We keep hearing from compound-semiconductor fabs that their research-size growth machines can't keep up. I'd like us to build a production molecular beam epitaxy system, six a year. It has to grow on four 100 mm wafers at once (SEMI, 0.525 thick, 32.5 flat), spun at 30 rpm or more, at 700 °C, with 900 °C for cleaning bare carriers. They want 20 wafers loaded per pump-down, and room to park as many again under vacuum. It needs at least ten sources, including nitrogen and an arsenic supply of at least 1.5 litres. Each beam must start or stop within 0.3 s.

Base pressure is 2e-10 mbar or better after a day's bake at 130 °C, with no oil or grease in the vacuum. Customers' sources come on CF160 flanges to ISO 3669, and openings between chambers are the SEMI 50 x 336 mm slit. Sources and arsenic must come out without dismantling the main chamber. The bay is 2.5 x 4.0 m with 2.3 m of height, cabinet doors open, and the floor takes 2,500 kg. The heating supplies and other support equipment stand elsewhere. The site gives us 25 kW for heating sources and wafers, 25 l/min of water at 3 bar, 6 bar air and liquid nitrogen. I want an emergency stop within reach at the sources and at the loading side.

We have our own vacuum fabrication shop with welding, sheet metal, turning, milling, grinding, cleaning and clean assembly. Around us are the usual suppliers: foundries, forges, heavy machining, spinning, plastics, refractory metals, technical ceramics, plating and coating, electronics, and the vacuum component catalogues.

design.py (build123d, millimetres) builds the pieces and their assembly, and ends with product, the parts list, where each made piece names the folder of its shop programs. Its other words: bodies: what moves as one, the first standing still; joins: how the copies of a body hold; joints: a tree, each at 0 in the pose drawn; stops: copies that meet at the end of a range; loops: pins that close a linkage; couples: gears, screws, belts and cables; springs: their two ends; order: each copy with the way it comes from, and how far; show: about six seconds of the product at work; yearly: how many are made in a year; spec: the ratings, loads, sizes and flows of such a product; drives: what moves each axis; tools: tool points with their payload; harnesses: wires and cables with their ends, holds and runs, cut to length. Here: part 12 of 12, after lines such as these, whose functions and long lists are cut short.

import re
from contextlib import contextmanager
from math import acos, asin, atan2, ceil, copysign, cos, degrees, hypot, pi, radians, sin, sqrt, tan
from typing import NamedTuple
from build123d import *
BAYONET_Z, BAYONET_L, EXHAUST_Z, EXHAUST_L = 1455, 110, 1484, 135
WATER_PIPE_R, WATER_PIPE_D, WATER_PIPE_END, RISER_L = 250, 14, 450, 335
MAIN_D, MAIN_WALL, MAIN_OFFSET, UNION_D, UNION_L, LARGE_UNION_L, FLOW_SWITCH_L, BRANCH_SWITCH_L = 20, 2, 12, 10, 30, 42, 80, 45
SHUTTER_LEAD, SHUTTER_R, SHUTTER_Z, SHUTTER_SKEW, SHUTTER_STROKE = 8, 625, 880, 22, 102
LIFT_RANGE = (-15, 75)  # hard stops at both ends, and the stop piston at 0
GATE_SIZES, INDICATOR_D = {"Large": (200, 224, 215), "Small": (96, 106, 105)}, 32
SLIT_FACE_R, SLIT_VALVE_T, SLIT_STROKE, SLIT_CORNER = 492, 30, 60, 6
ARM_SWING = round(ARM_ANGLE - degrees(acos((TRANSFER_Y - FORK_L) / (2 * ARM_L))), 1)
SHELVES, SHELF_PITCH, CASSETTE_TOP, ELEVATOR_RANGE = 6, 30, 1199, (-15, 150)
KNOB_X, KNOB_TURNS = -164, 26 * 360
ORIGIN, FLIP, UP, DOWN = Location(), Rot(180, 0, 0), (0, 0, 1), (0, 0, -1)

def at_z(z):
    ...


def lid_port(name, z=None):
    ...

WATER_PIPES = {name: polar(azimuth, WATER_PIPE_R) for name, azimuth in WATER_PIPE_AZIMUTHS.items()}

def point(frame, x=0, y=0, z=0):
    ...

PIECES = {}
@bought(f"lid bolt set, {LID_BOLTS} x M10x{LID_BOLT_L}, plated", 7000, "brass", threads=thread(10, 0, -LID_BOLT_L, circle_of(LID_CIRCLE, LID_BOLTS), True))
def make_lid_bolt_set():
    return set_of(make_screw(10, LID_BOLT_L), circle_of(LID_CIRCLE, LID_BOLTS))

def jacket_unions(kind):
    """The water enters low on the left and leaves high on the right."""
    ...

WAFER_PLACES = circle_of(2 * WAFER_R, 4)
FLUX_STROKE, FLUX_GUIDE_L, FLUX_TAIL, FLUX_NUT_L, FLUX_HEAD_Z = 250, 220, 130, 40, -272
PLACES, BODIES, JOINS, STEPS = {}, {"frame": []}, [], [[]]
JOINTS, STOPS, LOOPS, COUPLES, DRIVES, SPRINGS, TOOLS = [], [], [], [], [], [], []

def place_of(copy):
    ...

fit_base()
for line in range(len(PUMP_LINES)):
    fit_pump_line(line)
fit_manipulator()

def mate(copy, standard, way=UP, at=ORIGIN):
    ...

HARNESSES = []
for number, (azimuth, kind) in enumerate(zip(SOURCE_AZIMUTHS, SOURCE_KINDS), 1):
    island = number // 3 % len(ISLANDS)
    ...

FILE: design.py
product = {
    "name": "Production molecular beam epitaxy system",
    "yearly": 6,
    "pieces": {name: PIECES[name] for name in PLACES},
    "bodies": BODIES,
    "joins": JOINS,
    "joints": JOINTS,
    "stops": STOPS,
    "loops": LOOPS,
    "couples": COUPLES,
    "drives": DRIVES,
    "springs": SPRINGS,
    "tools": TOOLS,
    "harnesses": HARNESSES,
    "order": STEPS[0],
    "show": [
        {"move": {"shoulder": -ARM_SWING, "reach": ARM_SWING, "lock elevator": 4 * SHELF_PITCH, "storage elevator": 3 * SHELF_PITCH}, "seconds": 1.2},
        {"move": {"shoulder": 0, "reach": 0, "gate 2": -GATE_SIZES["Small"][2], "lock slit": SLIT_STROKE, "door knob": KNOB_TURNS}, "seconds": 1.2},
        {"move": {"lift": LIFT_RANGE[1], "growth slit": SLIT_STROKE, "lock door": 80, "viewport flap": 90, "flux probe": FLUX_STROKE}, "seconds": 1},
        {"move": {"needle": 4, "flux probe": 0, **{f"shutter {k}": SHUTTER_STROKE for k in (1, 2, 4, 7)}}, "seconds": 0.4},
        {"move": {"spin": 360}, "seconds": 1.5, "steady": True},
        {"move": {"lift": 0, "lock door": 0, **{f"shutter {k}": 0 for k in (1, 2, 4, 7)}}, "seconds": 1},
    ],
    "spec": {
        "grams": 2050000,
        "mates": [mate("CF160 port-1", "CF160 flange"), mate("CF100 tapped flange-1", "CF100 flange", DOWN), mate("CF100 port-1", "CF100 flange"), mate("CF63 port-2", "CF63 flange"), mate("CF40 port-1", "CF40 flange"),
                  mate("CF16 port-1", "CF16 flange"), mate("CF200 weld flange-1", "CF200 flange", DOWN), mate("CF250 weld flange-1", "CF250 flange", DOWN), mate("Cell flange-1", "CF160 flange", DOWN),
                  mate("Growth slit neck-1", "slit 300"), mate("Platen-1", "wafer pocket 100", at=WAFER_PLACES[0] * at_z(1))],
        "vacuum": ["Chamber shell-1", "Transfer shell-1", "Lock shell-1", "Storage shell-1"],
        "mbar": 1e-10,
        "bake_c": 150,
        "wafer": 100,
        "range_c": [-196, 1000],
        "rpm": 40,
        "volts": 400,
        "watts": 20000,
        "flows": [
            {"of": "water", "bar": 3, "in": point(WATER_PIPES["feed"], z=WATER_PIPE_END), "out": point(WATER_PIPES["return"], z=WATER_PIPE_END), "bore": 8},
            {"of": "water", "bar": 3, **{mouth: point(place_of("Standard jacket sleeve-1") * place, z=UNION_L - 3) for mouth, place in zip(("in", "out"), jacket_unions("Standard"))}, "bore": 2.5},
            {"of": "liquid nitrogen", "bar": 1, "in": point(lid_port("inlet"), z=BAYONET_L - 5), "out": point(lid_port("exhaust"), z=EXHAUST_L - 5), "bore": 15},
        ],
    },
}
